**Background**

Contract builders of car bodies weld each body side in a fixed station. They need a robot cell in which two six-axis arms, each with its own spot welding gun, work on one body side together, from sill to roof rail. A hoist lowers the panel in from above. The robot controller and weld timer stand in existing cabinets.

**Goals**

- Payload of 80 kg an arm, its centre up to 300 mm in front of the tool face and 100 mm off its axis.
- Reach of 2,230 mm to the wrist centre.
- At least 120°/s on the three main axes and 200°/s on the wrist axes.
- Electrode force of 3.5 kN, opening of 95 mm, and 9 kA for 0.2 s, 15 times a minute.
- Welds repeat within 0.5 mm.
- Arms hold their load when power fails.
- Hoses and cables over the wrist can be changed without dismantling the arm.
- Anything raised can later come down to about half its height, with the same parts.

**Constraints**

- 200 cells a year, at a selling price near €170,000 without cabinets.
- Standing equipment within 4 × 4 m, arm swing excluded; 3,200 kg at most.
- Body side: 2.9 m long, 45 kg, with four master holes. A round one of 16.1 mm is in the sill. Slots of 16.1 × 22 mm lie 1,350 mm along the sill, and in two tabs 800 and 1,210 mm higher.
- Tool face to ISO 9409-1-125-6-M10; 16 mm caps to ISO 5821.
- Supplies: 400 V for drives, 500 V at 1 kHz for welding, water at 4 bar in 12 × 8 mm hoses.
- Weld spatter, grease and leaking water are normal.
- ISO 10218-1 and IEC 60204-1; a site must be able to narrow each arm's swing.
- The maker has machining, gear cutting, sheet metal, welding and assembly, and buys castings, forgings, mouldings, extrusions, heat treatment and coating.

**Design reasoning**

## What the stretched arm asks

Close to the worst steady case is an arm held level with 80 kg at its tool; tilting the forearm a little adds a few per cent. With estimated masses of 75 kg for the upper arm, 125 kg for the elbow with its motors and 75 kg for forearm and wrist, the shoulder (J2) carries (75 × 0.44 + 125 × 0.95 + 75 × 1.62 + 80 × 2.36) × 9.81 = 4,530 N m. The payload alone loads the wrist with 80 × 9.81 × 0.485 = 381 N m. A kilogram at the elbow costs J2 8.5 N m, and one at the wrist centre 18.5 N m, so weight matters most at the far end.

## Two arms on one panel

| Layout | Result |
|---|---|
| Both on the floor | Shoulders at one level; elbows and hoses meet wherever the work overlaps |
| One hung from a gantry | Steel stands over the panel, in the hoist's way |
| One on the floor, one on a column | Shoulders 1,739 mm apart in height, twice the upper arm's length. Chosen |

The arms stand 1,750 mm apart along the panel. The column is a 635 × 12.7 mm tube. The stretched arm's 5.6 kN m tilts it by 0.036 mrad, or 0.12 mm at a weld 3.25 m out. A 320 mm tube of the same wall would give almost 1 mm. Filling the tube with concrete would add about 1,100 kg and break the mass limit.

The column has two bolted sections with the same hole pattern at every joint. Without the upper one, the arm's mounting face drops from 1,790 to 886 mm.

## Links and drives

Links of 870 and 1,015 mm, with offsets of 320 and 225 mm, give 320 + 870 + √(225² + 1,015²) = 2,230 mm. A balancer would relieve J2, but a 40 N m motor on a 171:1 reducer carries the arm without one, and the space behind the turret stays free for cables.

| Axis | Steady need, N m | Rated, N m | Set by | Speed |
|---|---|---|---|---|
| J1 | none from gravity | 2,520 | motor | 170°/s |
| J2 | 4,530 | 5,472 | motor | 140°/s |
| J3 | 1,820 | 2,800 | reducer | 160°/s |
| J4 | 381 | 518 | motor | 230°/s |
| J5 | 381 | 528 | motor | 230°/s |
| J6 | 78 | 275 | reducer | 350°/s |

Motor figures are stall torque × ratio × 0.8. J2 is the tightest in speed: 23.3 rpm × 171 = 3,990 rpm, for a 4,000 rpm motor. J1's peak of 5,040 N m brings the stretched arm, about 1,100 kg m², to 120°/s in about 0.5 s. J2's brake holds 60 × 171 = 10,260 N m.

The main reducers are bought cycloidal units with their own bearings and seals. J1's is hollow, and the arm's cables and hoses rise through a liner of 109 mm bore.

## A wrist without wiring

Motors at the wrist would put cables among the spatter. Two of them, at 5.7 kg of motor kit and brake each, would also sit about 0.95 m further out than at the elbow, and add 2 × 5.7 × 0.95 × 9.81 = 106 N m at J2. Instead, three motors at the elbow drive three concentric shafts through the forearm. The price is a differential wrist: the J5 and J6 shafts also turn with J4, and the controller must correct for that.

Spur pairs stand ahead of the J1 and wrist reducers, which divide their play. J1's 0.2 mm at a 112.5 mm radius, divided by 35, is 0.17 mm at a weld 3.25 m out. That lets the teeth stay as hobbed and hardened, without ground flanks, which serves the price.

## Guns that differ

The floor gun's rod lies across the tool axis, so its motor can sit in line. The column gun's rod points along that axis. There, an in-line actuator would end 154 mm from the tool face, inside a mount that reaches 185 mm. Its motor is therefore folded beside the rod.

I size the current path for 10 kA, or 10,000 × √(0.2 × 15 / 60) = 2,240 A rms. The moving side takes it through a 50 × 15 mm laminated shunt at 3.0 A/mm², and the return ends in a copper link at 2.8 A/mm². A laminate disc, bushes round the screws and a ceramic dowel keep weld current out of the robot's bearings.

## Materials and processes at 400 arms a year

| Pieces | Material | Process |
|---|---|---|
| Base, turret, upper arm | Ductile iron | Sand-cast, machined |
| Elbow housing, forearm, wrist body, yoke | A356, T6 | Sand-cast, machined |
| Column, base plates | S235 | Flame- or laser-cut plate and sawn pipe; sections welded |
| Spur gears | 16MnCr5 | Turned, hobbed, case-hardened, bores ground |
| Drive shafts | 42CrMo4; shaft steel for J6 | Ground, keyseated |
| Brackets, guards, panels | S235, DC01 | Laser-cut, folded where needed |
| Gun plates, arm and mount | 7075-T6 | Laser-cut or milled |
| Electrode holders and shanks | CuCr1Zr | Sawn or turned, drilled |
| Encoder caps | PBT-GF30 | Moulded; 2,400 a year |
| Panel frame | 6063-T6 | Sawn slotted profile |

Sand patterns suit 400 of each link a year; permanent dies would cost more than they save. The castings need draft, core openings and stock on machined faces. Iron gives stiffness near the base, and aluminium keeps weight off J2.

Motor kits, brakes, reducers, mitre gears, actuators, transformers and connectors are bought. J1 and J3 share one motor and the three wrist axes another, which also serves the price.

## Holding the panel

Four hardened pins enter the master holes, and two 2 kN toggle clamps hold the tabs. The frame is slotted profile, so its members can be moved for another body; a welded frame could not follow.

## Hoses and cables

Shafts and the J4 reducer fill the ends of the forearm's bore, so the weld conductors, gun cables and four water hoses run outside. Couplers above the elbow divide them: the part over the wrist comes off there. It rolls in three swivel holders, which spread J6's twist. Motor cables take the other side of the arm. In the base, a splash guard shields the gun's three connectors above the water fittings, and a drain lets leaks out.

## Building and servicing

The column sections are welded, painted, erected and levelled with shims. Each arm is built from its base outward: J1 reducer, turret, J2 drive, upper arm, then the elbow with its forearm and wrist. Harnesses follow. The arm is lowered onto its plate, and the gun and outer hoses go on last. Gear rooms have grease plugs, and each axis has zero notches for resetting.

## Check against the brief

- Payload: met for steady torque; J2 has about a fifth in hand on estimated masses, from which the outside hoses still take a share. The tilting load on the reducers' bearings is to be tested. The column gun, about 60 kg, has its centre some 0.42 m in front of the tool face by estimate. That is beyond the brief's 300 mm, but its 60 × 9.81 × 0.6 = 353 N m at the wrist stays within the ratings of J4 and J5. Both guns must still be weighed.
- Reach: met, 2,230 mm.
- Speeds: met axis by axis, at least 140 and 230°/s; combined wrist moves run slower.
- Gun: 4 kN and 107 mm with new caps, met. The current path is sized for 10 kA; heating to be tested.
- Repeatability: to be tested. Gear play, column tilt and the pins' 0.1 mm play in the master holes are the known shares; the reducers' lost motion must be added from their makers' data.
- Holding without power: met; each axis' brake holds over twice the steady load. Stopping distances are to be tested.
- Wrist hose change: met; the pack unplugs at both ends, and only its holders, straps, cable tie and hose guide are opened.
- Half height: met, 886 mm.
- Floor space: met, about 3.4 × 3.2 m.
- Mass: met, 2,760 kg by estimate.
- Panel, tool face and caps: met, with upright 16 mm pins 1,350 mm apart along the sill and 800 and 1,210 mm above it, six M10 on 125 mm, and F1-16-20 caps.
- Supplies: met for voltage; the motors need 363 of the 400 V, and the transformer takes 500 V at 1 kHz. The push-in fittings suit 12 mm hose, but the inlet valves are drawn with 14 mm hose tails and need ones for its 8 mm bore. The pressure loss must be worked out against the 4 bar.
- Spatter, grease and leaks: not shown. The splash guard must be widened to cover the 500 V weld inlet too.
- Standards: J2 and J3 have buffered stops, and J1 has seats for a site's blocks, which aren't in the model yet. Blocks and stop dog must be sized for the stretched arm at 170°/s, ½ × 1,100 × 2.97² = 4,850 J; conformity to be tested.
- Price: not costed; parts and shop hours must be added up before release. Sand castings, unground flanks and shared motors serve it.

The outside hoses are the main weakness. They cut the usable travel of J4 and J6 well below their two turns, and the controller's limits must be set to what the pack allows. J1 twists the water hoses by some 200° a metre or more, so they are wearing parts. At the ends of wrist travel the pack bends tightly, and its life must be tested.

design.py (build123d, millimetres) builds the pieces and their assembly, and ends with product, the parts list, where each made piece names the folder of its shop programs. Its other words: bodies: what moves as one, the first standing still; joins: how the copies of a body hold; joints: a tree, each at 0 in the pose drawn; couples: gears, screws, belts and cables; order: each copy with the way it comes from, and how far; show: about six seconds of the product at work; stands: false if it is held, hung or bolted down; mounted: what a wall, door or bench holds; slings: cloth or cord fast to two bodies; yearly: how many are made in a year; spec: the ratings, loads, sizes and flows of such a product; drives: what moves each axis; tools: tool points with their payload; harnesses: wires and cables with their ends, holds and runs, cut to length. Part 1 of 6:

FILE: design.py
"""Spot welding cell: two six-axis arms of 80 kg payload and 2,230 mm reach, each with a servo gun, at a car body side.

Each link is drawn in its own frame: x forward, y to the arm's left (the hose side), z up.
"""
import math
from collections import defaultdict, namedtuple
from functools import cache

from build123d import *


# ---------------------------------------------------------------- Machined features
# side: where the tool comes from. face: the level at which the feature starts. spots: on the two other axes, in their order.
Feature = namedtuple("Feature", "kind side face spots size depth")
PIPE = 9.73  # Rp 1/8 of ISO 7-1, for taper plugs and fittings
PITCH = {3: 0.5, 4: 0.7, 5: 0.8, 6: 1, 8: 1.25, PIPE: 0.907, 10: 1.5, 12: 1.75, 14: 1.5, 16: 2, 20: 2.5}  # ISO 261; M14x1.5 is the port thread of ISO 6149
TAP_DRILL = {3: 2.5, 4: 3.3, 5: 4.2, 6: 5, 8: 6.8, PIPE: 8.8, 10: 8.5, 12: 10.2, 14: 12.5, 16: 14, 20: 17.5}
CLEARANCE = {3: 3.4, 4: 4.5, 5: 5.5, 6: 6.6, 8: 9, 10: 11, 12: 13.5, 16: 17.5, 20: 22}  # ISO 273
HEAD = {3: (5.5, 2.5), 4: (7, 3), 5: (8.5, 4), 6: (10, 5), 8: (13, 6), 10: (16, 8), 12: (18, 10), 16: (24, 14), 20: (30, 17)}  # ISO 4762
NUTS = {4: (7, 3.2), 6: (10, 5.2)}  # ISO 4032
COUNTERBORE = {4: 8, 5: 10, 6: 11, 8: 15, 10: 18, 12: 20, 16: 26, 20: 34}
CENTRE = [(0, 0)]


def drilled(side, face, spots, d, depth):
    return Feature("drill", side, face, spots, d, depth)


def clear(side, face, spots, thread, depth):
    """Clearance holes, from the face that the screws' heads bear on."""
    return drilled(side, face, spots, CLEARANCE[thread], depth)


def thread_of(holes):
    return next(m for m, d in CLEARANCE.items() if d == holes.size)


def sunk(holes, depth):
    """Counterbores or spot faces over clearance holes."""
    return Feature("sink", holes.side, holes.face + sign(holes.side) * depth, holes.spots, COUNTERBORE[thread_of(holes)], depth)


def tapped(side, face, spots, thread, depth, through=False):
    return Feature("tap through" if through else "tap", side, face, spots, thread, depth)


def grease_ports(side, face, spots, depth):
    """Passages into a gear room, and the threads of their plugs."""
    return drilled(side, face, spots, 6.6, depth), tapped(side, face, spots, PIPE, 10)


def bored(side, face, spots, d, depth):
    return Feature("bore", side, face, spots, d, depth)


def seat(side, face, spots, d, depth):
    """An H7 bore with a lead-in chamfer."""
    return Feature("seat", side, face, spots, d, depth)


def gland(side, face, spots, d, depth):
    """A seat that an O-ring is pushed into: its mouth is wider than the ring, and closes on it at 30 degrees."""
    return Feature("gland", side, face, spots, d, depth)


def dowelled(side, face, spots, tight=True):
    """Reamed holes: a dowel is pressed into a tight one, and slides into the other."""
    return Feature("ream", side, face, spots, DOWEL[0] + (-PRESS if tight else PRESS), DOWEL_DEPTH)


def reamed(side, face, spots, d, depth):
    return Feature("ream", side, face, spots, d, depth)


def reamer_drill(d):
    """The stock drill that goes before a reamer."""
    return round(d - (0.2 if d <= 13 else 0.5), 1)


def zero_mark(side, face, inner, outer, angle, at=(0, 0), depth=3):
    """A notch in a link's rim. At an axis' zero it lines up with the next link's, and one gauge enters both"""
    return milled(side, face, moved(box(inner, outer, -MARK / 2, MARK / 2, MARK / 2), at, angle), depth)


def milled(side, face, corners, depth):
    return Feature("pocket", side, face, CENTRE, corners, depth)


def faced(side, level, corners, stock):
    return Feature("face", side, level + sign(side) * stock, CENTRE, corners, stock)


def spigot(d):
    """What goes into a seat of that size. Seats are bored up to 100."""
    return d - (0.04 if d <= 100 else 0.14)


def sign(side):
    return 1 if side[0] == "+" else -1


def polar(radius, angle, at=(0, 0)):
    return at[0] + radius * math.cos(math.radians(angle)), at[1] + radius * math.sin(math.radians(angle))


def circle_of(count, pitch_d, first=0, at=(0, 0)):
    return [polar(pitch_d / 2, first + k * 360 / count, at) for k in range(count)]


def grid(us, vs):
    return [(u, v) for u in us for v in vs]


def box(u0, u1, v0, v1, r=0):
    return [(u0, v0, r), (u1, v0, r), (u1, v1, r), (u0, v1, r)]


def square(side, r=0):
    return box(-side / 2, side / 2, -side / 2, side / 2, r)


def clipped(length, width, corner, r=0):
    """A rectangle with its corners cut off at 45 degrees."""
    a, b = length / 2, width / 2
    half = [(a, corner - b, r), (a, b - corner, r), (a - corner, b, r), (corner - a, b, r)]
    return half + [(-u, -v, r) for u, v, _ in half]


def octagon(flats, r=0):
    return clipped(flats, flats, flats / (2 + math.sqrt(2)), r)


def moved(corners, at=(0, 0), angle=0, scale=1):
    c, s = scale * math.cos(math.radians(angle)), scale * math.sin(math.radians(angle))
    return [(at[0] + c * u - s * v, at[1] + s * u + c * v, *(scale * r for r in rest)) for u, v, *rest in corners]


# ---------------------------------------------------------------- Axes
SHOULDER = (320, 450)  # J2, from J1 and the mounting face
UPPER_ARM = 870
ELBOW_OFFSET = 225
FOREARM = 1015
FLANGE = 175
RANGES = [(-180, 180), (-90, 155), (-80, 160), (-360, 360), (-125, 125), (-360, 360)]
SPEEDS = [170, 140, 160, 230, 230, 350]
REDUCTIONS = [35, 171, 145, 45, 61, 51]
REDUCER_TORQUES = [2850, 5500, 2800, 560, 560, 275]  # N m at a mean 10 rpm
EFFICIENCY = 0.8
POSES = {"floor": (-4, 18.3, -28.3, -341, 121, -262), "column": (19, 50.2, -15.7, -154, -40, 78)}

DRAFT = 1.5
STOCK = 4  # on cast faces that are machined
LEAD_IN = 0.5
SEAL_LEAD = 1, 1 / math.tan(math.radians(30))  # where an O-ring or a lip passes: a side, and along the axis
PRESS = 0.02
PORT = 14
MARK = 4
DOWEL, DOWEL_DEPTH = (6, 14), 8  # ISO 8734
REAMER_LEAD = 1.5  # a reamed hole is drilled so much deeper
LUG_T = 1.5  # an earth lead's ring terminal, which lies on bare metal
THIN, SHEET, PLATE = 2.28, 4.76, 6.35  # SHEET takes a full M4 thread, PLATE a full M6

# ---------------------------------------------------------------- Bent sheet and cable straps
Fold = namedtuple("Fold", "axis path t radius")  # the metal lies to the left of the path
BUNDLE = 38  # each strap squeezes it through a wrap of rubber tape, which is not drawn
STRAP_WIDTH, STRAP_PITCH, STRAP_LENGTH = 40, 86, 104
Strap = namedtuple("Strap", "side face at angle")  # on that face, with the bundle running at that angle in it


def fold(axis, path, t):
    return Fold(axis, path, t, 1.25 * t)


def hat(length, size=BUNDLE, at=(0, 0)):
    """The path of a strap or cover over a bundle."""
    return moved([(-length / 2, 0), (-size / 2, 0), (-size / 2, size), (size / 2, size), (size / 2, 0), (length / 2, 0)], at)


def strap_spots(*straps):
    return [polar(STRAP_PITCH / 2, s.angle + turn, s.at) for s in straps for turn in (90, -90)]


def strap_taps(strap, depth, through=True):
    return tapped(strap.side, strap.face, strap_spots(strap), 6, depth, through)


STRAP_FOLD = fold("X", hat(STRAP_LENGTH), THIN)
STRAP_HOLES = clear("+Z", THIN, grid([0], [-STRAP_PITCH / 2, STRAP_PITCH / 2]), 6, THIN)
# A swivel holder takes a strap's screws. It holds the dress pack lengthwise, and lets it roll.
SWIVEL_LENGTH, SWIVEL_SIDE, SWIVEL_FOOT = 64, 60, 10
SWIVEL_HOLES = STRAP_HOLES._replace(face=SWIVEL_FOOT, depth=SWIVEL_FOOT)

# ---------------------------------------------------------------- Base plate and column
PLATE_OUTLINE, PLATE_T, PLATE_SHIFT = clipped(700, 790, 105), 50.8, 85
FOOT_BOLTS = grid((-205, 205), (-168, 168)) + grid((-148, 148), (-205, 205))
ANCHORS = grid((-235, 235), (-345, 345)) + grid((-310, 310), (-255, 255))
PLATE_HOLES = clear("+Z", PLATE_T, ANCHORS, 20, PLATE_T)
PLATE_CUTS = [PLATE_HOLES, tapped("+Z", PLATE_T, moved(FOOT_BOLTS, (-PLATE_SHIFT, 0)), 20, PLATE_T, True)]
COLUMN_AT = (235, 1750)
COLUMN_D = 635
COLUMN_WALL = 12.7
COLUMN_TUBES = (772, 840)
COLUMN_FOOT, COLUMN_FOOT_T, COLUMN_HEAD_T = clipped(870, 870, 190), 25.4, 38.1
COLUMN_VENT = 400
COLUMN_FOOT_HOLES = clear("+Z", COLUMN_FOOT_T, ANCHORS, 20, COLUMN_FOOT_T)
COLUMN_HEAD_TAPS = tapped("+Z", COLUMN_HEAD_T, ANCHORS, 20, COLUMN_HEAD_T, True)
GUSSET_T, GUSSET_ANGLES = 15.88, [quarter + a for quarter in (0, 90, 180, 270) for a in (27, 63)]
FOOT_GUSSET = [(0, 0), (135, 0), (135, 12), (12, 140), (0, 140)]
HEAD_GUSSET = [(0, 0), (68, 0), (68, 10), (10, 85), (0, 85)]
COLUMN_HEIGHT = sum(COLUMN_TUBES) + 2 * (COLUMN_FOOT_T + COLUMN_HEAD_T)
STANDS = {"floor": (0, 0, PLATE_T), "column": (COLUMN_AT[0] - PLATE_SHIFT, COLUMN_AT[1], COLUMN_HEIGHT + PLATE_T)}

# ---------------------------------------------------------------- Standard parts
BEARINGS = {6001: (12, 28, 8), 6005: (25, 47, 12), 6202: (15, 35, 11), 6204: (20, 47, 14), 6205: (25, 52, 15),
            6207: (35, 72, 17), 6814: (70, 90, 10), 6905: (25, 42, 9), 6910: (50, 72, 12)}  # ISO 15
NEEDLE, NEEDLE_PAIR = (12, 16, 10), 32  # HK 1210; two at each end of the J6 shaft take the tilt of its gears
BEARING_SEAT, NEEDLE_SEAT = {number: outside - PRESS for number, (_, outside, _) in BEARINGS.items()}, NEEDLE[1] - PRESS  # N7
# Journals are ground to k5, and drawn at their nominal size
Key = namedtuple("Key", "width height length depth")  # DIN 6885 A
SMALL_KEY, TUBE_KEY, WHEEL_KEY = Key(3, 3, 8, 1.8), Key(4, 4, 14, 2.5), Key(4, 4, 20, 2.5)
SET_SCREW = (5, 8)
THRUST_BEARING = (12.1, 26, 4)  # AXK 1226 between two AS 1226
SMALL_SHIM, LARGE_SHIM = (10.1, 16, 1), (25.1, 35, 1)  # DIN 988; picked to set the backlash of each mitre pair
RUNNING_GAP = 0.4
Cord = namedtuple("Cord", "d depth width")  # ISO 3601: an O-ring and its groove
THICK_CORD, THIN_CORD = Cord(3, 2.5, 4), Cord(2, 1.5, 3)
PLUG_LENGTH = 8  # DIN 906 R 1/8


def ring_groove(side, level, d):
    """For a thin O-ring round a spigot; level is its middle."""
    return Feature("groove", side, level + sign(side) * THIN_CORD.width / 2, CENTRE, (d - 2 * THIN_CORD.depth, d + 1), THIN_CORD.width)


# ---------------------------------------------------------------- Servo motors: flange on z = 0, shaft up
Motor = namedtuple("Motor", "name side pitch_d screw screw_length pilot flange stack rear spigot bore shaft front back seal brake brake_screw spring tie tie_d key brake_key washer torque holding amps plug mm2")
# torque and amps: at stall. The windings give 1.5 N m an ampere, and so 363 V at 4,000 rpm.
MAIN = Motor("Main", side=174, pitch_d=200, screw=12, screw_length=35, pilot=100, flange=18, stack=150, rear=65, spigot=140, bore=92, shaft=(32, 45), front=6207, back=6205,
             seal=(35, 50, 7), brake=(124, 34), brake_screw=(6, 45), spring=(51.5, 35.5, 0.6, 1.5), tie=(6, 184), tie_d=164,
             key=Key(10, 8, 32, 5), brake_key=Key(8, 7, 20, 4), washer=(8.4, 40, 3), torque=30, holding=36, amps=20, plug="M40 6", mm2=10)
WRIST = Motor("Wrist", side=100, pitch_d=115, screw=6, screw_length=25, pilot=80, flange=12, stack=110, rear=55, spigot=80, bore=54, shaft=(16, 36), front=6204, back=6202,
              seal=(20, 35, 7), brake=(70, 28), brake_screw=(4, 35), spring=(34.6, 22.4, 0.5, 1.2), tie=(4, 132), tie_d=92,
              key=Key(5, 5, 22, 3), brake_key=Key(5, 5, 16, 3), washer=(5.3, 22, 3), torque=6.4, holding=8, amps=4.3, plug="M23 6", mm2=1.5)
LONG = MAIN._replace(name="Long", stack=200, brake=(124, 44), brake_screw=(6, 55), rear=75, tie=(6, 234), torque=40, holding=60, amps=27)  # J2, on the main motor's shield
PILOT_H, SHIELD_SPIGOT_H, HOUSING_SPIGOT_H, STATOR_RECESS, BRAKE_GAP = 6, 6, 4, 10, 6
PILOT_PLAY, SHAFT_SHOULDER = 0.1, PILOT_H + 1
END_FLOAT, PRELOAD, SLIDING = 0.5, 0.4, 0.04  # the rear bearing slides in its seat, and a disc spring pushes the rotor against the front bearing
RECEPTACLES, RECEPTACLE_BACK = {"M23 6": (26, 19), "M40 6": (40, 29)}, 25  # the angled power socket: across, and over the stator; from its rear end
BOARD_D, BOARD_T, BOARD_RELIEF = 72, 1.6, 58
BOARD_HOLES = clear("+Z", BOARD_T, circle_of(2, 64, 90), 3, BOARD_T)
SCREEN_STUD = clear("+Z", BOARD_T + 0.8, BOARD_HOLES.spots[1:], 3, 0.8)  # one of the board's screws also holds the ring that earths the cable's screen
BOARD_SOCKET = (-18, 0)
MAGNET, MAGNET_GAP = (6, 3), 2.2  # magnetised across its diameter
MAGNET_HOLDER, HOLDER_STEM = (12, 6.5), (8, 8)  # brass: it holds the magnet clear of the steel shaft, which would short its field
CAP_FLATS, CAP_H, CAP_WALL, CAP_DRAFT, CAP_BOSS = 98, 32, 3, 5, 6
CAP_GASKET, CAP_GAP = (91, 100, 2), 1.4  # foam: across its flats inside and outside, thickness; the cap stands on its two bosses
CAP_HOLES = clear("+Z", CAP_H, circle_of(2, 84, 22.5), 4, CAP_H)
CAP_SOCKET = tapped("+Z", CAP_H, [(14, 0)], 12, CAP_BOSS, True)
SOCKET_H = 14


def motor_levels(m):
    """Behind the flange: the stator's rear end, the floor of the brake room and the motor's rear face."""
    stator_end = -m.flange - m.stack
    return stator_end, stator_end - BRAKE_GAP - m.brake[1], stator_end - m.rear


def shield_outline(m):
    return square(m.side, m.screw + 2)


def motor_outline(m):
    return octagon(m.side, 6)


def motor_holes(m):
    return clear("-Z", -m.flange, circle_of(4, m.pitch_d, 45), m.screw, m.flange)


def tie_holes(m):
    return clear("+Z", -m.tie[0] - 1, circle_of(4, m.tie_d, 22.5), m.tie[0], m.flange - m.tie[0] - 1)


def brake_holes(m):
    return clear("+Z", motor_levels(m)[0] - BRAKE_GAP, circle_of(3, m.brake[0] - 3 * m.brake_screw[0], 60), m.brake_screw[0], m.brake[1])


def shield_cuts(m):
    outside, width = BEARING_SEAT[m.front], BEARINGS[m.front][2]
    inner = -m.flange - SHIELD_SPIGOT_H
    return [seat("-Z", inner, CENTRE, outside, width), seat("-Z", inner + width, CENTRE, m.seal[1], PILOT_H - inner - width), motor_holes(m),
            sunk(tie_holes(m), m.tie[0] + 1)._replace(size=2.5 * m.tie[0] + 1.5), tie_holes(m), ring_groove("+Z", PILOT_H / 2, m.pilot)]


def spring_floor(m):
    return motor_levels(m)[1] - END_FLOAT - BEARINGS[m.back][2] - m.spring[3] + PRELOAD


def housing_cuts(m):
    front, floor, back = motor_levels(m)
    ledge = spring_floor(m)
    flip = lambda holes: [(u, -v) for u, v in holes.spots]
    return [bored("+Z", front + HOUSING_SPIGOT_H, CENTRE, m.brake[0] + 4, front + HOUSING_SPIGOT_H - floor), seat("+Z", floor, CENTRE, BEARINGS[m.back][1] + SLIDING, floor - ledge),
            bored("+Z", ledge, CENTRE, math.floor(m.spring[1]) - 2, ledge - back), tapped("+Z", floor, brake_holes(m).spots, m.brake_screw[0], 2 * m.brake_screw[0] + 1),
            tapped("+Z", front, tie_holes(m).spots, m.tie[0], 3.5 * m.tie[0]), bored("-Z", back, CENTRE, BOARD_RELIEF, 2),
            tapped("-Z", back, flip(BOARD_HOLES), 3, 8), tapped("-Z", back, flip(CAP_HOLES), 4, 10)]


def shaft_steps(m):
    """Diameter and end of each step of a motor's shaft, from the tail to the drive end."""
    front, floor, back = motor_levels(m)
    rear_d, front_d = BEARINGS[m.back][0], BEARINGS[m.front][0]
    return [(0, back + MAGNET_GAP + MAGNET_HOLDER[1]), (rear_d, floor - END_FLOAT), (rear_d + 4, front), (front_d + 6, -m.flange - SHIELD_SPIGOT_H), (front_d, SHAFT_SHOULDER), m.shaft]


def key_levels(m):
    """The middles of the drive key and of the brake's key."""
    return (SHAFT_SHOULDER + m.shaft[1]) / 2, motor_levels(m)[1] + m.brake[1] / 2


def motor_seat(m, side, face, at, depth, angle=0):
    return [gland(side, face, [at], m.pilot, depth), tapped(side, face, circle_of(4, m.pitch_d, 45 + angle, at), m.screw, m.screw_length - m.flange + math.ceil(1.5 * PITCH[m.screw]))]


def keyseat(key, shaft_d, level):
    """On the +x side of a shaft along z."""
    return milled("+X", shaft_d / 2, box(-key.width / 2, key.width / 2, level - key.length / 2, level + key.length / 2, key.width / 2), key.depth)


# ---------------------------------------------------------------- Gears
# teeth: from and to along the axis. steps, bores: diameter and end of each step. screw: the level of the set screw.
Gear = namedtuple("Gear", "module count teeth steps bores key screw")
# Each tooth is thinned by this share of its module, so a mesh has 0.08 module of play, of which hardening takes up about half.
BACKLASH = 0.04  # the flanks stay as hobbed, since the shop's grinder can't follow an involute
# The pinions are pressed on over a key, and drawn against the shaft's shoulder by a screw in its end.
J1_PINION = Gear(2.5, 30, (31, 55), [(0, SHAFT_SHOULDER), (54, 31), (80, 55)], [(32 - PRESS, 46), (42, 55)], MAIN.key, None)
CENTRE_GEAR = Gear(2.5, 90, (281, 303), [(0, 281), (230, 303)], [(132, 303)], None, None)
# The wrist's wheels grow smaller toward the motors, so that each pinion passes clear of the wheels before its own.
J4_PINION = Gear(2, 24, (79, 95), [(0, SHAFT_SHOULDER), (36, 79), (52, 95)], [(16 - PRESS, 37), (24, 95)], WRIST.key, None)
J5_PINION = Gear(2, 29, (50, 66), [(0, SHAFT_SHOULDER), (36, 50), (62, 66)], [(16 - PRESS, 37), (24, 66)], WRIST.key, None)
J6_PINION = Gear(2, 34, (31, 47), [(0, SHAFT_SHOULDER), (36, 31), (72, 47)], [(16 - PRESS, 37), (24, 47)], WRIST.key, None)
J4_WHEEL = Gear(2, 54, (240, 254), [(0, 240), (112, 254), (56, 292), (50, 304)], [(BEARING_SEAT[6905], 249), (38, 304)], TUBE_KEY, 272)
J5_WHEEL = Gear(2, 49, (211, 225), [(0, 211), (102, 225), (44, 238), (29.5, 240)], [(25, 240)], TUBE_KEY, 232)
# The J6 wheel is pressed on too: the fit alone holds 50 N m, against a peak of 13.5. Its end screw draws it on until the washer seats on the shaft,
# and the shim under the washer is picked to leave the two thrust bearings 0.03 of float.
J6_WHEEL = Gear(2, 44, (192, 206), [(0, 182), (32, 192), (92, 206)], [(NEEDLE[0] - 0.015, 206)], WHEEL_KEY, None)
WHEEL_SHIM = (12.1, 18, 1)
J6_TAIL = tapped("-Z", J6_WHEEL.steps[0][1] - WHEEL_SHIM[2], CENTRE, 5, 11)
WRIST_PAIRS = {4: (J4_PINION, J4_WHEEL), 5: (J5_PINION, J5_WHEEL), 6: (J6_PINION, J6_WHEEL)}
SPUR_RATIOS = {k: wheel.count / pinion.count for k, (pinion, wheel) in {1: (J1_PINION, CENTRE_GEAR), **WRIST_PAIRS}.items()}
YOKE_GEAR = Gear(2, 44, (80, 94), [(0, 77), (16.5, 80), (92, 94)], [(10 - PRESS, 94)], SMALL_KEY, None)
Mitre = namedtuple("Mitre", "module count face back hub shoulder bore key lip")  # back, and the faces of the lip in the bore: from the apex
LARGE_MITRE = Mitre(2, 32, 10, 47, 42, 31, 25, TUBE_KEY, (29, 31))
SMALL_MITRE = Mitre(2, 20, 8, 25, 28, 26, 10, SMALL_KEY, None)
SHAFT_MITRE = SMALL_MITRE._replace(bore=NEEDLE[0])


def centres(a, b):
    return a.module * (a.count + b.count) / 2


# ---------------------------------------------------------------- Base
BASE_TOP, FOOT_T, DECK, BASE_SIDE, BASE_REAR = 188, 36, 158, 236, -420
BASE_FOOT = clipped(500, 464, 36, 15)
BASE_D, BASE_WALL = 410, 14
SIDE_BOSS, SIDE_BOSS_H = box(-112, 102, -242, 242, 16), 160
TUNNEL_W, TUNNEL_H, TUNNEL_ROOF = 284, 145, 131
REAR_BOX, REAR_BOX_H = box(-429, -290, -174, 174, 12), 198
REAR_SLOPE = [(-280, TUNNEL_H), (-296, TUNNEL_H), (-334, 204), (-280, 204)]
REAR_WINDOW = box(-142, 142, 24, 176, 12)
J1_SPIGOT = 170
BATTERY_AT, BATTERY_CASE, BATTERY_LID = (-8, 70), (78, 76, 68), (112, 88)
D_CELL = (34.2, 61.5)  # IEC LR20
BATTERY_SCREWS = grid((-48, 48), [0])
FOOT_HOLES = clear("+Z", FOOT_T - 2, FOOT_BOLTS, 20, FOOT_T - 2)
DECK_HOLES = clear("-Z", DECK + 3, circle_of(9, 244, 20), 16, BASE_TOP - DECK - 3)
DECK_SEATS, FOOT_SEATS = sunk(DECK_HOLES, 3), sunk(FOOT_HOLES, 2)
PANEL_HOLES = clear("-X", BASE_REAR - SHEET, grid((-153, 153), (16, 100, 182)), 6, SHEET)
BASE_STRAPS = [Strap("-Z", TUNNEL_ROOF, (-235, y), 0) for y in (56, -56)]
EARTH_STUDS = clear("-Z", TUNNEL_ROOF - LUG_T, grid([-278], (12, -12)), 6, LUG_T)
SIDE_COVER, BATTERY_WINDOW = box(-100, 90, 14, 146, 8), moved(box(-40, 40, -39, 39, 10), BATTERY_AT)
SIDE_COVER_HOLES = clear("+Y", BASE_SIDE + THIN, grid((-89, 79), (26, 134)), 6, THIN)
J1_DRAIN, J1_DRAIN_LEVEL = (0, 140), 174
J1_OUTLET = Feature("blind", "+Y", 201, [(0, J1_DRAIN_LEVEL)], 6.6, 66), tapped("+Y", 201, [(0, J1_DRAIN_LEVEL)], PIPE, 10)
# Two seats under the stop dog's track take the blocks by which a site narrows the range of J1 (ISO 10218-1)
STOP_SEAT = SIDE_BOSS_H - 2
STOP_SEATS = [*(milled("+Z", SIDE_BOSS_H, box(-62, 52, s * 205, s * 255, 10), 2) for s in (1, -1)), tapped("+Z", STOP_SEAT, grid((-41, -5, 31), (-219, 219)), 12, 18)]
BASE_CUTS = [faced("-Z", 0, box(-430, 250, -245, 245), STOCK),
             faced("+Z", BASE_TOP, square(404, 202), STOCK), seat("+Z", BASE_TOP, CENTRE, J1_SPIGOT, BASE_TOP - DECK),
             tapped("+Z", TUNNEL_H, strap_spots(*BASE_STRAPS) + EARTH_STUDS.spots, 6, TUNNEL_H - TUNNEL_ROOF, True),
             tapped("-X", BASE_REAR, PANEL_HOLES.spots, 6, 10),
             tapped("+Z", REAR_BOX_H, grid([-348], (-44, 44)), 8, 12),  # for a site's cable bracket
             faced("+Y", BASE_SIDE, box(-120, 110, -10, 170), 8), milled("+Y", BASE_SIDE, BATTERY_WINDOW, 16),
             tapped("+Y", BASE_SIDE, moved(BATTERY_SCREWS, BATTERY_AT), 5, 14, True), tapped("+Y", BASE_SIDE, SIDE_COVER_HOLES.spots, 6, 9.5),
             milled("+Y", 174, box(-408, -362, 25, 125, 10), 6), *STOP_SEATS, zero_mark("+Z", BASE_TOP, 188, 206, 135),
             drilled("+Z", BASE_TOP, [J1_DRAIN], 5, BASE_TOP - J1_DRAIN_LEVEL),
             milled("-Z", 0, box(-440, -385, -110, -70, 10), 4)]  # drains a leak from the water fittings
PANEL = box(-164, 164, 5, 193, 6)
HOOD_SOCKETS = [(112, 95), (52, 95)]  # size 24B heavy-duty connectors: motor power, encoders
HOOD_SCREWS = grid((-16, 16), (-65, 65))  # size 24B bulkhead housing: 4 M4 on 32 x 130
WELD_INLET, WATER_INLET, AIR_INLET = (-20, 146), (-90, 64), (-10, 62)
GUN_INLETS = [(-78, 146), (-120, 152), (-120, 120)]
# The weld supply's connectors are MIL-DTL-5015, shell 36, insert 36-3: three size 0 contacts of 150 A, whose cups take up to 50 mm2.
WELD_THREAD, WELD_FLANGE, WELD_NUT, COUPLER_SCREWS = (57.15, 1.588), 63.5, 62.7, grid((-24.6, 24.6), (-24.6, 24.6))
WATER_PORTS, WATER_SCREWS = grid((-20, 20), (-20, 20)), grid((-36, 36), [0])  # each valve turns clear of its neighbours
VALVE_TURNS = (180, 90, 270, 0)  # each lever lies on another side of the block, where it swings shut past its neighbours
MANIFOLD, FITTING_H = (88.9, 69.85, 32), 14
MANIFOLD_HOLES = clear("-Z", -SHEET, WATER_SCREWS, 6, SHEET)
MANIFOLD_CUTS = [tapped("-Z", 0, WATER_SCREWS, 6, 11), tapped("-Z", 0, WATER_PORTS, PORT, MANIFOLD[2], True)]
SPLASH_FOLD = fold("X", [(39, -SHEET - 50), (39, -SHEET), (-36, -SHEET)], THIN)  # between the water fittings and the couplers over them
SPLASH_HOLES = clear("-Z", -SHEET - THIN, WATER_SCREWS, 6, THIN)
SPLASH_PORTS = drilled("-Z", SPLASH_HOLES.face, WATER_PORTS, 22, THIN)


def service_cuts(side, face, weld, gun, water):
    """Openings of a sheet for the weld coupler, the gun's three couplers and the water manifold."""
    return [drilled(side, face, [weld], 58, SHEET), tapped(side, face, moved(COUPLER_SCREWS, weld), 4, SHEET, True),
            drilled(side, face, gun[:1], 25.5, SHEET), drilled(side, face, gun[1:], 16.5, SHEET),
            drilled(side, face, moved(WATER_PORTS, water), 22, SHEET), clear(side, face, moved(WATER_SCREWS, water), 6, SHEET)]


PANEL_CUTS = [PANEL_HOLES, *service_cuts("-X", PANEL_HOLES.face, WELD_INLET, GUN_INLETS, WATER_INLET), drilled("-X", PANEL_HOLES.face, [AIR_INLET], PORT + 0.5, SHEET),
              *(milled("-X", PANEL_HOLES.face, moved(box(-18, 18, -56, 56, 3), at), SHEET) for at in HOOD_SOCKETS),
              tapped("-X", PANEL_HOLES.face, [p for at in HOOD_SOCKETS for p in moved(HOOD_SCREWS, at)], 4, SHEET, True)]

# ---------------------------------------------------------------- J1 reducer and turret
J1_CASE_D, J1_CARRIER_D, TURRET_FACE, TURRET_DISC, TURRET_TOP, GEAR_ROOM = 400, 300, 262, 298, 335, 307
TURRET_D, TURRET_DRUM_D, GEAR_ROOM_D = 444, 280, 242
TUBE_D, TUBE_BORE, TUBE_SEAL = 125, 115, (125, 150, 12)
TUBE_FACE = BASE_TOP - 6
TUBE_STEPS = [(0, TUBE_FACE - 8), (166, TUBE_FACE), (TUBE_D, TURRET_TOP - 2)]
TUBE_HOLES = clear("-Z", TUBE_FACE - 8, circle_of(4, 150, 45), 6, 8)
# The bundles slide in a liner with bell mouths, which keeps them off the steel
LINER_BORE, LINER = 109, [(0, TUBE_STEPS[0][1] - 10), (134, TUBE_STEPS[0][1]), (TUBE_BORE + 0.06, TURRET_TOP + 2)]
CENTRE_GEAR_HOLES = clear("+Z", 292, circle_of(6, 160), 8, 11)
CENTRE_GEAR_CUTS = [sunk(CENTRE_GEAR_HOLES, 11), CENTRE_GEAR_HOLES, tapped("+Z", CENTRE_GEAR.teeth[1], circle_of(3, 165, 30), 6, 22, True)]  # with three jacking threads
CHEEK = (-20, 62)
CHEEK_D = 330
CHEEK_WEB = [(100, 258), (250, 258, 30), (385, 299), (320, 513), (100, 513, 10)]
CHEEK_POCKET = [(120, 350, 10), (160, 312, 10), (226, 312, 8), (172, 375, 60), (158, 410, 10), (120, 410, 10)]
WALL_FACE, WING_FACE = 50, -150
GUARD_WALL = [(118, 290), (118, 515), (-106, 515, 10), (-149, 474, 10), (-149, 290)]
GUARD_WING, GUARD_WING_H = box(-156, -128, -158, 54, 6), 440
CLAMP_LUG, CLAMP_LUG_H, CLAMP_FACE = box(48, 128, 150, 204, 8), 378, 198
J1_MOTOR_ANGLE = -75
J1_MOTOR = polar(centres(J1_PINION, CENTRE_GEAR), J1_MOTOR_ANGLE)
TURRET_HOLES = clear("+Z", TURRET_DISC - 2, [polar(182, a) for a in (-24, 33, 42, 85, 93, 101, 109, 117, 125, 150, 180, 232)], 12, TURRET_DISC - 2 - TURRET_FACE)
TURRET_SEATS = sunk(TURRET_HOLES, 2)
WING_STRAPS = [Strap("-X", WING_FACE, (y, 408), 90) for y in (1, -105)]
DOG = (208, 239.75, 63.5, 96)  # from and to in x, width, height; it meets the stop blocks of a site that narrows the range of J1
DOG_Y = sum(CHEEK) / 2
DOG_HOLES = clear("-Z", TURRET_FACE - 60, grid([224], (DOG_Y - 17, DOG_Y + 17)), 12, 60)
DOG_CUTS = [sunk(DOG_HOLES, DOG[3] - 60), DOG_HOLES]
SHELF, HOOD_TOP = 585, 695
BRACKET_SCREWS = grid((-50, 60), [495])
SHELF_STRAP, HOOD_STRAP = Strap("+Z", SHELF, (-82, -6), 0), Strap("-Z", HOOD_TOP - PLATE, (-42, -56), 0)
HOOD_HOLES = clear("+Y", WALL_FACE + 2 * PLATE, BRACKET_SCREWS, 6, 2 * PLATE)
BRACKET_FOLD = fold("X", [(WALL_FACE + PLATE, 472), (WALL_FACE + PLATE, SHELF), (-62, SHELF)], PLATE)
HOOD_FOLD = fold("X", [(HOOD_HOLES.face, 480), (HOOD_HOLES.face, HOOD_TOP - 22), (20, HOOD_TOP), (-112, HOOD_TOP)], PLATE)
APRON, APRON_GAP = [(50, 290, 5), (110, 272), (110, 208, 5), (245, 200, 5), (228, 300), (170, 376, 5), (50, 376, 5)], 56
APRON_HOLES = clear("+Y", CLAMP_FACE + APRON_GAP + PLATE, grid((66, 102), [362]), 8, PLATE)
APRON_STRAP = Strap("-Y", CLAMP_FACE + APRON_GAP, (178, 318), 42)
LOOP_PLATE = [(330, 325, 8), (345, 298, 8), (474, 283, 8), (496, 316, 8), (440, 400), (440, 440, 8), (412, 440, 8), (412, 356), (330, 356, 8)]
LOOP_PLATE_HOLES = clear("-Y", CHEEK[0] - PLATE, [(348, 330), (426, 422)], 8, PLATE)
LOOP_STRAP = Strap("-Y", CHEEK[0] - PLATE, (450, 334), 35)
SIDE_LOOP_STRAP = Strap("+X", 452, (-90, 430), 115)  # turns the floor arm's loop aside, behind the upper arm
LOOP_FOLD = fold("Z", [(SIDE_LOOP_STRAP.face, -146), (SIDE_LOOP_STRAP.face, CHEEK[0]), (330, CHEEK[0])], PLATE)

# ---------------------------------------------------------------- J2 and J3 reducers, along y
Reducer = namedtuple("Reducer", "face flange outside body carrier bolts screw motor small large grease scale")
ARM_INNER, ARM_OUTER, ARM_PARTING, CARRIER_FACE, POCKET_FLOOR = 112, 195, 153, 140, 170
REDUCER_SPIGOT_H, INPUT_D, INPUT_LENGTH = 30, 52, 125
DRAW_BOLT = clear("+Z", INPUT_LENGTH - 9, CENTRE, 8, INPUT_LENGTH - 9 - MAIN.shaft[1])


def bolt_groups(first, radius, angles):
    return [polar(radius, first + third + a) for third in (0, 120, 240) for a in angles]


J2_GROUPS, J3_GROUPS = 90, 30
J2_REDUCER = Reducer(face=CHEEK[1], flange=34, outside=325, body=274, carrier=250, bolts=circle_of(12, 297, 15), screw=12, motor=CHEEK[0],
                     small=bolt_groups(J2_GROUPS, 111, (-32.5, -19.5, -6.5, 6.5, 19.5, 32.5)), large=bolt_groups(J2_GROUPS, 86, (-10.5, 10.5)), grease=polar(108, 150), scale=1)
J3_REDUCER = Reducer(face=66, flange=32, outside=278, body=238, carrier=210, bolts=circle_of(12, 259, 15), screw=10, motor=-4,
                     small=bolt_groups(J3_GROUPS, 88, (-30, -18, 0, 18, 30)), large=bolt_groups(J3_GROUPS, 67, (-12, 12)), grease=(0, 44), scale=0.8)


def case_holes(r):
    return clear("+Y", r.face + r.flange, r.bolts, r.screw, r.flange)


def grease_outlet(r, at=(0, 0)):
    return grease_ports("-Y", r.motor, moved([(-103, -25)], at), r.face - r.motor - REDUCER_SPIGOT_H - 1)


def reducer_seat(r, at):
    return [gland("+Y", r.face, [at], r.body, REDUCER_SPIGOT_H + 1), tapped("+Y", r.face, moved(r.bolts, at), r.screw, 2 * r.screw + 1),
            *motor_seat(MAIN, "-Y", r.motor, at, r.face - r.motor - REDUCER_SPIGOT_H - 1), *grease_outlet(r, at)]


# Buffered pins in the upper arm meet a pin and a lug on the turret, and two lugs on the elbow housing, a good degree beyond each end of J2 and J3
STOP_PIN, STOP_PIN_DEPTH, BUFFER = (36, 77), 35, (50, 34)
SHOULDER_TRACK, ELBOW_TRACK = 192, 168
ARM_STOPS = seat("-Y", ARM_INNER, [polar(SHOULDER_TRACK, 47), polar(SHOULDER_TRACK, 76), polar(ELBOW_TRACK, -98, (0, UPPER_ARM))], STOP_PIN[0] - 2 * PRESS, STOP_PIN_DEPTH)
TURRET_STOP = seat("+Y", CHEEK[1] - 4, [polar(SHOULDER_TRACK, 180.5, SHOULDER)], STOP_PIN[0] - 2 * PRESS, STOP_PIN_DEPTH)
TURRET_LUG, TURRET_LUG_FACE = box(150, 240, 40, 108, 6), [(238, 248), (216, 308), (250, 308), (250, 248)]
ELBOW_LUGS, ELBOW_LUG_Y = [moved(box(152, 188, -2, 36, 8), angle=-8), moved(box(152, 186, -36, 2, 8), angle=92)], 102
J1_PORTS = grease_ports("+Z", TURRET_TOP - 3, [polar(100, a) for a in (70, 115)], TURRET_TOP - 3 - GEAR_ROOM)
TURRET_CUTS = [Feature("sink", "+Z", TURRET_TOP, J1_PORTS[0].spots, 15, 3), *J1_PORTS,
               faced("-Z", TURRET_FACE, box(-230, 275, -275, 230), STOCK), gland("-Z", TURRET_FACE, CENTRE, J1_CARRIER_D, 9),
               seat("-Z", GEAR_ROOM, CENTRE, TUBE_SEAL[1], TUBE_SEAL[2]), bored("-Z", GEAR_ROOM + TUBE_SEAL[2], CENTRE, TUBE_D + 3, 21),
               tapped("-Z", TURRET_FACE, DOG_HOLES.spots, 12, 23),
               milled("+Z", TURRET_TOP + STOCK, moved(square(186, 20), J1_MOTOR, J1_MOTOR_ANGLE), STOCK),
               *motor_seat(MAIN, "+Z", TURRET_TOP, J1_MOTOR, SHAFT_SHOULDER, J1_MOTOR_ANGLE), bored("+Z", TURRET_TOP - SHAFT_SHOULDER, [J1_MOTOR], 88, 51),
               faced("+Y", CHEEK[1], moved(square(334, 167), SHOULDER), STOCK), faced("-Y", CHEEK[0], moved(square(304, 152), SHOULDER), STOCK),
               *reducer_seat(J2_REDUCER, SHOULDER), tapped("-Y", CHEEK[0], LOOP_PLATE_HOLES.spots, 8, 14), Feature("sink", "-Y", CHEEK[0], strap_spots(LOOP_STRAP)[:1], 10, 5),
               milled("+Y", WALL_FACE + 8, box(-125, 95, 466, 535, 10), 8), tapped("+Y", WALL_FACE, BRACKET_SCREWS, 6, 11, True),
               milled("+Y", CLAMP_FACE + 26, box(30, 150, 245, 393, 10), 26), tapped("+Y", CLAMP_FACE, APRON_HOLES.spots, 8, 20),
               milled("+Z", GUARD_WING_H, box(WING_FACE - 22, WING_FACE, -180, 76, 10), 58), *(strap_taps(s, 10, False) for s in WING_STRAPS),
               tapped("+Y", 58, grid([-115], (410, 450)), 6, 21, True), TURRET_STOP,
               zero_mark("-Z", TURRET_FACE, 204, 228, 135), zero_mark("+Y", CHEEK[1], 155, 172, 0, SHOULDER)]

# ---------------------------------------------------------------- Upper arm
SHOULDER_BOSS_D, ELBOW_BOSS_D = 320, 282
BEAM_FRONT, BEAM_REAR, BEAM_BLEND, ARM_WALL, ARM_EDGE = 136, -67, 120, 10, 12
ARM_ROOM = box(BEAM_REAR + ARM_WALL + 2, BEAM_FRONT - ARM_WALL - 2, 165, 725, 30)
CORE_HOLES, CORE_HOLE_D = grid([34], (260, 630)), 80
BOLT_POCKET = [(88, -84, 14), (128, -40, 60), (128, 40, 60), (88, 84, 14), (64, 20, 20), (64, -20, 20)]
CABLE_LINE = 32
ARM_STRAPS = [Strap("+Y", ARM_OUTER, (CABLE_LINE, z), 90) for z in (212, 695)]
INNER_STRAP = Strap("-Y", ARM_INNER, (40, 385), 150)
ARM_COVER, ARM_COVER_W = (345, 525), 170
ARM_COVER_FOLD = fold("Z", hat(ARM_COVER_W, 50, (CABLE_LINE, ARM_OUTER)), THIN)
ARM_COVER_HOLES = clear("+Y", ARM_OUTER + THIN, grid((CABLE_LINE - 72, CABLE_LINE + 72), (ARM_COVER[0] + 12, ARM_COVER[1] - 12)), 6, THIN)
ARCH_PLATE = [(-18, 535, 6), (-18, 600, 6), (-70, 600), (-98, 676, 6), (-134, 688, 6), (-172, 590, 6), (-150, 566, 6), (-70, 535)]
ARCH_PLATE_HOLES = clear("+Y", ARM_OUTER + PLATE, grid([-36], (548, 586)), 6, PLATE)
ARCH_STRAP = Strap("-Y", ARM_OUTER, (-134, 630), 160)
ARM_FENDER = [(-25, 270, 6), (-25, 335), (-58, 335), (-58, 528), (-123, 528, 10), (-123, 290, 10), (-82, 270)]
ARM_FENDER_HOLES = clear("+Y", ARM_OUTER + PLATE, grid([-38], (284, 322)), 6, PLATE)
EQUIPMENT_TAPS = tapped("+Y", ARM_OUTER, [p for at in CORE_HOLES for p in circle_of(3, 44, 90, at)], 8, ARM_WALL, True)
SPARE_TAPS = grid((CABLE_LINE - 50, CABLE_LINE + 50), (262, 290, 622, 650))
STOP_BOSS_D, LIFTING_EYE = 60, [(110, 136)]
ARM_STUD = clear("+Y", ARM_OUTER + LUG_T, [(92, 560)], 6, LUG_T)
ARM_ENDS = [(J2_REDUCER, (0, 0), J2_GROUPS), (J3_REDUCER, (0, UPPER_ARM), J3_GROUPS)]
ARM_PORTS = grease_ports("+Y", ARM_OUTER, [p for r, at, _ in ARM_ENDS for p in moved([r.grease], at)], ARM_OUTER - CARRIER_FACE)


def carrier_holes(r, at=(0, 0)):
    return [clear("+Y", POCKET_FLOOR, moved(spots, at), thread, POCKET_FLOOR - CARRIER_FACE) for spots, thread in ((r.small, 10), (r.large, 16))]


ARM_CUTS = [*(f for r, at, first in ARM_ENDS for f in (
    bored("-Y", ARM_INNER, [at], r.body + 6, 20), seat("-Y", ARM_INNER + 20, [at], r.carrier, CARRIER_FACE - ARM_INNER - 20),
    *(milled("+Y", ARM_OUTER, moved(BOLT_POCKET, at, first + third, r.scale), ARM_OUTER - POCKET_FLOOR) for third in (0, 120, 240)), *carrier_holes(r, at))),
    tapped("+Y", ARM_OUTER, ARM_COVER_HOLES.spots + ARCH_PLATE_HOLES.spots + ARM_FENDER_HOLES.spots + SPARE_TAPS + ARM_STUD.spots, 6, ARM_WALL, True),
    *(strap_taps(s, ARM_WALL + 2, False) for s in ARM_STRAPS), strap_taps(INNER_STRAP, ARM_WALL), *ARM_PORTS, ARM_STOPS,
    Feature("sink", "+Y", ARM_OUTER, LIFTING_EYE, 34, 2), tapped("+Y", ARM_OUTER - 2, LIFTING_EYE, 10, 18),
    zero_mark("-Y", ARM_INNER, 136, 164, 0, depth=6), zero_mark("-Y", ARM_INNER, 118, 146, 180, (0, UPPER_ARM), 6)]

# ---------------------------------------------------------------- Elbow housing
ELBOW_D, ELBOW_PLATE_Y = 296, 60
MOTOR_FACE, FOREARM_FACE, CASE_TOP, CASE_SIDE = 160, 300, 338, -118
ROLL_AXIS = (0, ELBOW_OFFSET)
WRIST_MOTOR_ANGLES = [48, 130, 212]  # J4, J5 and J6, round the forearm's axis
WRIST_MOTORS = [polar(centres(J4_PINION, J4_WHEEL), a, ROLL_AXIS) for a in WRIST_MOTOR_ANGLES]
ELBOW_PLATE = [(-62, 60), (-62, 190, 12), (110, 190), (165, 222), (280, 222), (280, 112, 20), (256, 76, 30), (250, 34, 20), (190, -20, 30), (60, -90)]
ELBOW_BOX, ELBOW_BOX_Y = [(124, 124, 14), (280, 124, 14), (256, 76, 30), (250, 34, 20), (190, -20, 30), (124, -20, 14)], -104
ELBOW_POCKET = [(137, 108, 10), (250, 108, 10), (236, 43, 14), (183, -5, 20), (137, -5, 10)]
CASE_SECTION = [(-122, 122, 18), (0, 118), (92, 121, 50), (106, 230, 60), (106, 340, 18), (0, 343), (-122, 339, 18)]
CASE_ROOM, CASE_ROOM_X = [(-108, 138, 30), (40, 138, 50), (85, 235, 50), (85, 318, 30), (-99, 318, 30), (-99, 258), (-108, 228)], (180, 270)
CASE_FILLET = 5
CABLE_PORT, CABLE_PORT_D = (190, 68), 50
FOREARM_SPIGOT = 116
CASE_PORTS = grease_ports("-X", MOTOR_FACE - 7, grid((0, 42), [224]), CASE_ROOM_X[0] - MOTOR_FACE + 7)
FOREARM_HOLES = clear("+X", FOREARM_FACE + 22, circle_of(8, 152, 22.5), 10, 22)
FOREARM_DOWEL = [polar(76, 90)]
ELBOW_DOWEL = dowelled("+X", FOREARM_FACE, moved(FOREARM_DOWEL, ROLL_AXIS))
ELBOW_STUDS = clear("+Z", CASE_TOP + LUG_T, [(206, 34), (286, -95)], 6, LUG_T)
STAND_FACE, STAND_Y = 102, 196
ELBOW_STRAP = Strap("+Y", STAND_Y, (146, 185), 47)
STAND_FOLD = fold("Z", [(95, STAND_Y - PLATE), (210, STAND_Y - PLATE), (210, STAND_FACE), (252, STAND_FACE)], PLATE)
STAND_HOLES = clear("+Y", STAND_FACE + PLATE, grid([236], (215, 255)), 6, PLATE)
TOP_STRAP = Strap("+Z", CASE_TOP, (245, -10), 90)
CARRIER_TOP, CARRIER_SIDE, CARRIER_REAR = 373, 109, -44
CARRIER_FOLD = fold("X", [(CARRIER_SIDE, 288), (CARRIER_SIDE, CARRIER_TOP), (-120, CARRIER_TOP)], SHEET)
CARRIER_HOLES = clear("+Z", CARRIER_TOP, grid([176], (-85, 75)), 8, SHEET)
SPACER_D, GUARD_POST = 22, CARRIER_TOP - SHEET - CASE_TOP
JUNCTION_X, JUNCTION_TOP = 62, 482
JUNCTION_FOLD = fold("Y", [(JUNCTION_X - SHEET, JUNCTION_TOP), (JUNCTION_X - SHEET, CARRIER_TOP), (JUNCTION_X + 38, CARRIER_TOP)], SHEET)
JUNCTION_HOLES = clear("+Z", CARRIER_TOP + SHEET, grid([JUNCTION_X + 24], (-108, -50, 8, 66)), 4, SHEET)
JUNCTION_WELD, JUNCTION_GUN, JUNCTION_WATER = (40, 440), [(-20, 461), (-20, 431), (-20, 405)], (-88, 432)
JUNCTION_STUD = clear("+X", JUNCTION_X + LUG_T, [(58, 394)], 6, LUG_T)
JUNCTION_CUTS = [JUNCTION_HOLES, tapped("+X", JUNCTION_X, JUNCTION_STUD.spots, 6, SHEET, True), *service_cuts("+X", JUNCTION_X, JUNCTION_WELD, JUNCTION_GUN, JUNCTION_WATER)]
TAIL_PLATE = [(-96, 20, 6), (-96, 130), (-104, 175, 6), (-176, 250, 6), (-210, 218, 6), (-150, 130), (-128, 20, 6)]
TAIL_PLATE_HOLES = clear("-Y", J3_REDUCER.motor - PLATE, grid([-110], (34, 68)), 6, PLATE)
TAIL_STRAP = Strap("-Y", J3_REDUCER.motor - PLATE, (-157, 196), 45)
CUFF_PLATE = [(225, 262, 6), (300, 262), (436, 368, 6), (412, 410, 6), (312, 354), (280, 312), (225, 312, 6)]
CUFF_PLATE_HOLES = clear("-Y", CASE_SIDE - PLATE, grid((240, 280), [287]), 6, PLATE)
CUFF_STRAP = Strap("-Y", CASE_SIDE - PLATE, (372, 360), 120)
OUTLET_SLOPE, OUTLET_FACE, OUTLET_TAIL, OUTLETS = 138, 138, 16, grid([-170], (-80, -44))  # signal socket and air coupling, on the slanted underside
OUTLET_TAPS = tapped("+Z", OUTLET_FACE, OUTLETS, PORT, OUTLET_TAIL, True)
ELBOW_WEB = ELBOW_PLATE_Y - 14
ELBOW_RECESS = [(-50, 126, 8), (50, 126, 30), (85, 100, 10), (120, 100, 8), (120, 130, 6), (148, 130, 8), (148, 192, 8), (115, 178, 20), (-50, 178, 8)]
PORT_COVER_HOLES = clear("+Y", ELBOW_PLATE_Y + 6 + THIN, circle_of(4, 70, 45, CABLE_PORT), 6, THIN)
PORT_PLUG = 32
WEB_TAPS = [tapped("+Y", ELBOW_PLATE_Y + 6, PORT_COVER_HOLES.spots, 6, 20, True), tapped("+Y", ELBOW_PLATE_Y, grid((-35, 62, 100), [164]), 6, 14, True)]

ELBOW_CUTS = [faced("+Y", J3_REDUCER.face, square(300, 150), STOCK), milled("-Y", J3_REDUCER.motor - STOCK, box(-150, 104, -104, 104, 10), STOCK),
              *reducer_seat(J3_REDUCER, (0, 0)), tapped("-Y", J3_REDUCER.motor, TAIL_PLATE_HOLES.spots, 6, 13),
              bored("+Y", ELBOW_PLATE_Y + 6, [CABLE_PORT], CABLE_PORT_D, 22),
              milled("-Y", ELBOW_BOX_Y, moved(box(OUTLET_FACE, OUTLET_FACE + 22, 105, 235, 10), angle=90 - OUTLET_SLOPE), 94),
              milled("+Y", STAND_FACE + 6, box(200, 262, 190, 280, 10), 6), tapped("+Y", STAND_FACE, STAND_HOLES.spots, 6, 11.5),
              milled("-Y", CASE_SIDE - 5, box(212, 320, 250, 360, 10), 5), tapped("-Y", CASE_SIDE, CUFF_PLATE_HOLES.spots, 6, 11.5),
              faced("+X", FOREARM_FACE, box(-125, 110, 115, 345), 8), gland("+X", FOREARM_FACE, [ROLL_AXIS], FOREARM_SPIGOT, FOREARM_FACE - CASE_ROOM_X[1]),
              tapped("+X", FOREARM_FACE, moved(FOREARM_HOLES.spots, ROLL_AXIS), 10, 21), Feature("sink", "+X", CASE_ROOM_X[0], [ROLL_AXIS], WRIST.washer[1] + 6, 9),
              milled("-X", MOTOR_FACE - 8, box(-140, 125, 232.5, 360, 8.5), 8), milled("-X", MOTOR_FACE - 8, box(-140, -15.5, 130, 250, 8.5), 8),
              *(f for at in WRIST_MOTORS for f in motor_seat(WRIST, "-X", MOTOR_FACE, at, CASE_ROOM_X[0] + CASE_FILLET + 1 - MOTOR_FACE)),
              faced("+Z", CASE_TOP, box(150, 305, -125, 110), 6), tapped("+Z", CASE_TOP, CARRIER_HOLES.spots, 8, 14),
              tapped("+Z", CASE_TOP, strap_spots(TOP_STRAP) + ELBOW_STUDS.spots, 6, 12), ELBOW_DOWEL, zero_mark("+Y", J3_REDUCER.face, 134, 154, 180)]

# ---------------------------------------------------------------- Forearm, about its own axis
J4_BASE = 748
FOREARM_END, FOREARM_D, FOREARM_BORE = J4_BASE + 36, 110, 90
FOREARM_SHAPE = [(0, 284), (89, 284), (89, 326, 4), (FOREARM_D / 2 + 3, 330, 8), (FOREARM_D / 2, 692, 30), (88, 752, 20), (88, 792), (0, 792)]
FOREARM_SEAL, FOREARM_SEAL_FLOOR, FOREARM_NECK = (38, 62, 7), FOREARM_FACE + 13, 54  # on the J4 shaft: it keeps the gear case's grease out of the forearm
FOREARM_ROOM = [(0, 240), (FOREARM_NECK / 2, 240), (FOREARM_NECK / 2, 318), (FOREARM_BORE / 2, 345, 10), (FOREARM_BORE / 2, 690, 10), (30, 716), (30, J4_BASE + STOCK),
                (62, J4_BASE + STOCK, 4), (62, 840), (0, 840)]
GUARD, GUARD_R, GUARD_SKIRT = (345, 668), 62, 68
GUARD_FOLD = Fold("X", [(-GUARD_R, -GUARD_SKIRT), (-GUARD_R, GUARD_R), (GUARD_R, GUARD_R), (GUARD_R, -GUARD_SKIRT)], THIN, 40)
GUARD_SPOTS = grid((385, 630), [-22])
EDGE_TRIM = [(-5.5, -6, 5.5), (5.5, -6, 5.5), (5.5, 9, 3), (-5.5, 9, 3)]  # the dress pack winds over the guard's two edges

# ---------------------------------------------------------------- Wrist reducers, along z from the carrier's face
RING_D, RING_BODY, RING_CARRIER, RING_SPIGOT, RING_JOURNAL = 174, 136, 122, 76, 45
RING_INPUT = [(RING_JOURNAL, 4.1), (INPUT_D, 49.9), (RING_JOURNAL, 66)]
RING = (38, 60)
RING_BOLTS = circle_of(8, 154, 22.5)
RING_CARRIER_HOLES = clear("+Z", 46, circle_of(12, 95, 15), 8, 46)
CARRIER_DOWEL, RING_DOWEL = [polar(47.5, 0)], [polar(77, 0)]
J4_CARRIER_DOWEL = dowelled("+X", J4_BASE, CARRIER_DOWEL)
FOREARM_CUTS = [faced("-X", FOREARM_FACE - 8, square(184, 92), 8), Feature("spigot", "-X", FOREARM_FACE - 8, CENTRE, (spigot(FOREARM_SPIGOT), 184), 8),
                ring_groove("-X", FOREARM_FACE - 4, FOREARM_SPIGOT),
                seat("-X", FOREARM_FACE - 8, CENTRE, BEARING_SEAT[6910], BEARINGS[6910][2]), Feature("collar", "-X", FOREARM_HOLES.face, CENTRE, (132, 180), 12),
                seat("-X", J4_WHEEL.steps[-1][1], CENTRE, FOREARM_SEAL[1], FOREARM_SEAL_FLOOR - J4_WHEEL.steps[-1][1]),
                faced("+X", FOREARM_END, square(180, 90), 8), bored("+X", FOREARM_END, CENTRE, RING_BODY + 4, FOREARM_END - J4_BASE),
                seat("+X", J4_BASE, CENTRE, RING_SPIGOT, 5), tapped("+X", J4_BASE, RING_CARRIER_HOLES.spots, 8, 16),
                drilled("-X", FOREARM_FACE, FOREARM_HOLES.spots, FOREARM_HOLES.size, 30), dowelled("-X", FOREARM_FACE, FOREARM_DOWEL, False),
                J4_CARRIER_DOWEL, zero_mark("+X", FOREARM_END, 78, 94, 90),
                *(f for side in ("+Y", "-Y") for f in (bored(side, sign(side) * (GUARD_R + 3), GUARD_SPOTS, 30, 3), tapped(side, sign(side) * GUARD_R, GUARD_SPOTS, 6, 11.5)))]
MITRE_KEY, MITRE_SHAFT_END = {LARGE_MITRE: 39.5, SMALL_MITRE: 20}, 14  # from the apex
# The J5 shaft is pressed to the lip in its mitre gear. The J6 shaft hangs between two thrust bearings, on that lip and on the J5 shaft's rear end.
J5_SHAFT = (J6_WHEEL.teeth[1] + THRUST_BEARING[2], FOREARM - LARGE_MITRE.lip[1])
SHAFTS = {4: ([(0, 250), (38, J4_BASE + 50)], 28.58),  # steps and bore
          5: ([(0, J5_SHAFT[0]), (LARGE_MITRE.bore, J5_SHAFT[1])], 15.6),
          6: ([(0, J6_TAIL.face), (NEEDLE[0], FOREARM - MITRE_SHAFT_END)], 0)}
SHAFT_KEYS = {4: [(TUBE_KEY, 272), (TUBE_KEY, J4_BASE + 30)], 5: [(TUBE_KEY, 230), (TUBE_KEY, FOREARM - MITRE_KEY[LARGE_MITRE])],
              6: [(WHEEL_KEY, 195), (SMALL_KEY, FOREARM - MITRE_KEY[SMALL_MITRE])]}

# ---------------------------------------------------------------- Wrist body and yoke, from the wrist centre
WRIST_FACE = J4_BASE + RING[1] - FOREARM
BARREL_D, BARREL_ROOM_D, BARREL_FACE = 114, 94, 52
NECK = [(-46, -32.5, 22), (0, -34), (46, -32.5, 22), (46, 32.5, 22), (0, 34), (-46, 32.5, 22)]
WRIST_FLANGE = [(0, WRIST_FACE - 8), (86, WRIST_FACE - 8), (86, WRIST_FACE + 27, 4), (62, WRIST_FACE + 29, 6), (50, WRIST_FACE + 52, 20), (30, WRIST_FACE + 80), (0, WRIST_FACE + 80)]
WRIST_HOLES = clear("+X", WRIST_FACE + 25, RING_BOLTS, 8, 25)
SLEEVE_D, SLEEVE_END, IDLER_FACE = 44, YOKE_GEAR.steps[0][1], 67
CROSS_BEARING = SMALL_MITRE.back + SMALL_SHIM[2]
# The pivot's bearing is clamped between the collar of its sleeve and a ring that also keeps spatter from it. A lip seal on the collar closes the gear pocket.
# Its outer ring lies between a shoulder and that seal, in a P7 seat that stays tight until the yoke is 50 K warmer
PIVOT_BEARING, PIVOT_SEAT, PIVOT_FLOAT, PIVOT_SEAL = 60, BEARINGS[6814][1] - 0.05, 0.2, (75, 95, 7)
PIVOT_SLEEVE = [(0, CROSS_BEARING + 1), (spigot(SLEEVE_D), BARREL_FACE + 0.2), (BEARINGS[6814][0], PIVOT_BEARING + BEARINGS[6814][2]), (PIVOT_SEAL[0], SLEEVE_END + 2)]
PIVOT_RING = [(0, BARREL_FACE), (84, PIVOT_BEARING - 1.5), (76, PIVOT_BEARING)]
IDLER_SLEEVE = [(0, CROSS_BEARING + 1), (spigot(SLEEVE_D), IDLER_FACE), (68, SLEEVE_END)]
SLEEVE_HOLES = clear("+Z", SLEEVE_END - 5, circle_of(4, 56, 45), 4, SLEEVE_END - 5 - BARREL_FACE)
PULLER_THREAD = 6  # two in each piece of the wrist drive that is pressed on or in
CROSS_SHAFT = [(0, MITRE_SHAFT_END), (SMALL_MITRE.bore, CROSS_BEARING), (BEARINGS[6001][0], SLEEVE_END), (SMALL_MITRE.bore, YOKE_GEAR.teeth[1] + 1)]
J4_CASE_DOWEL, J5_CARRIER_DOWEL = dowelled("-X", WRIST_FACE, RING_DOWEL), dowelled("+Y", BARREL_FACE, CARRIER_DOWEL)
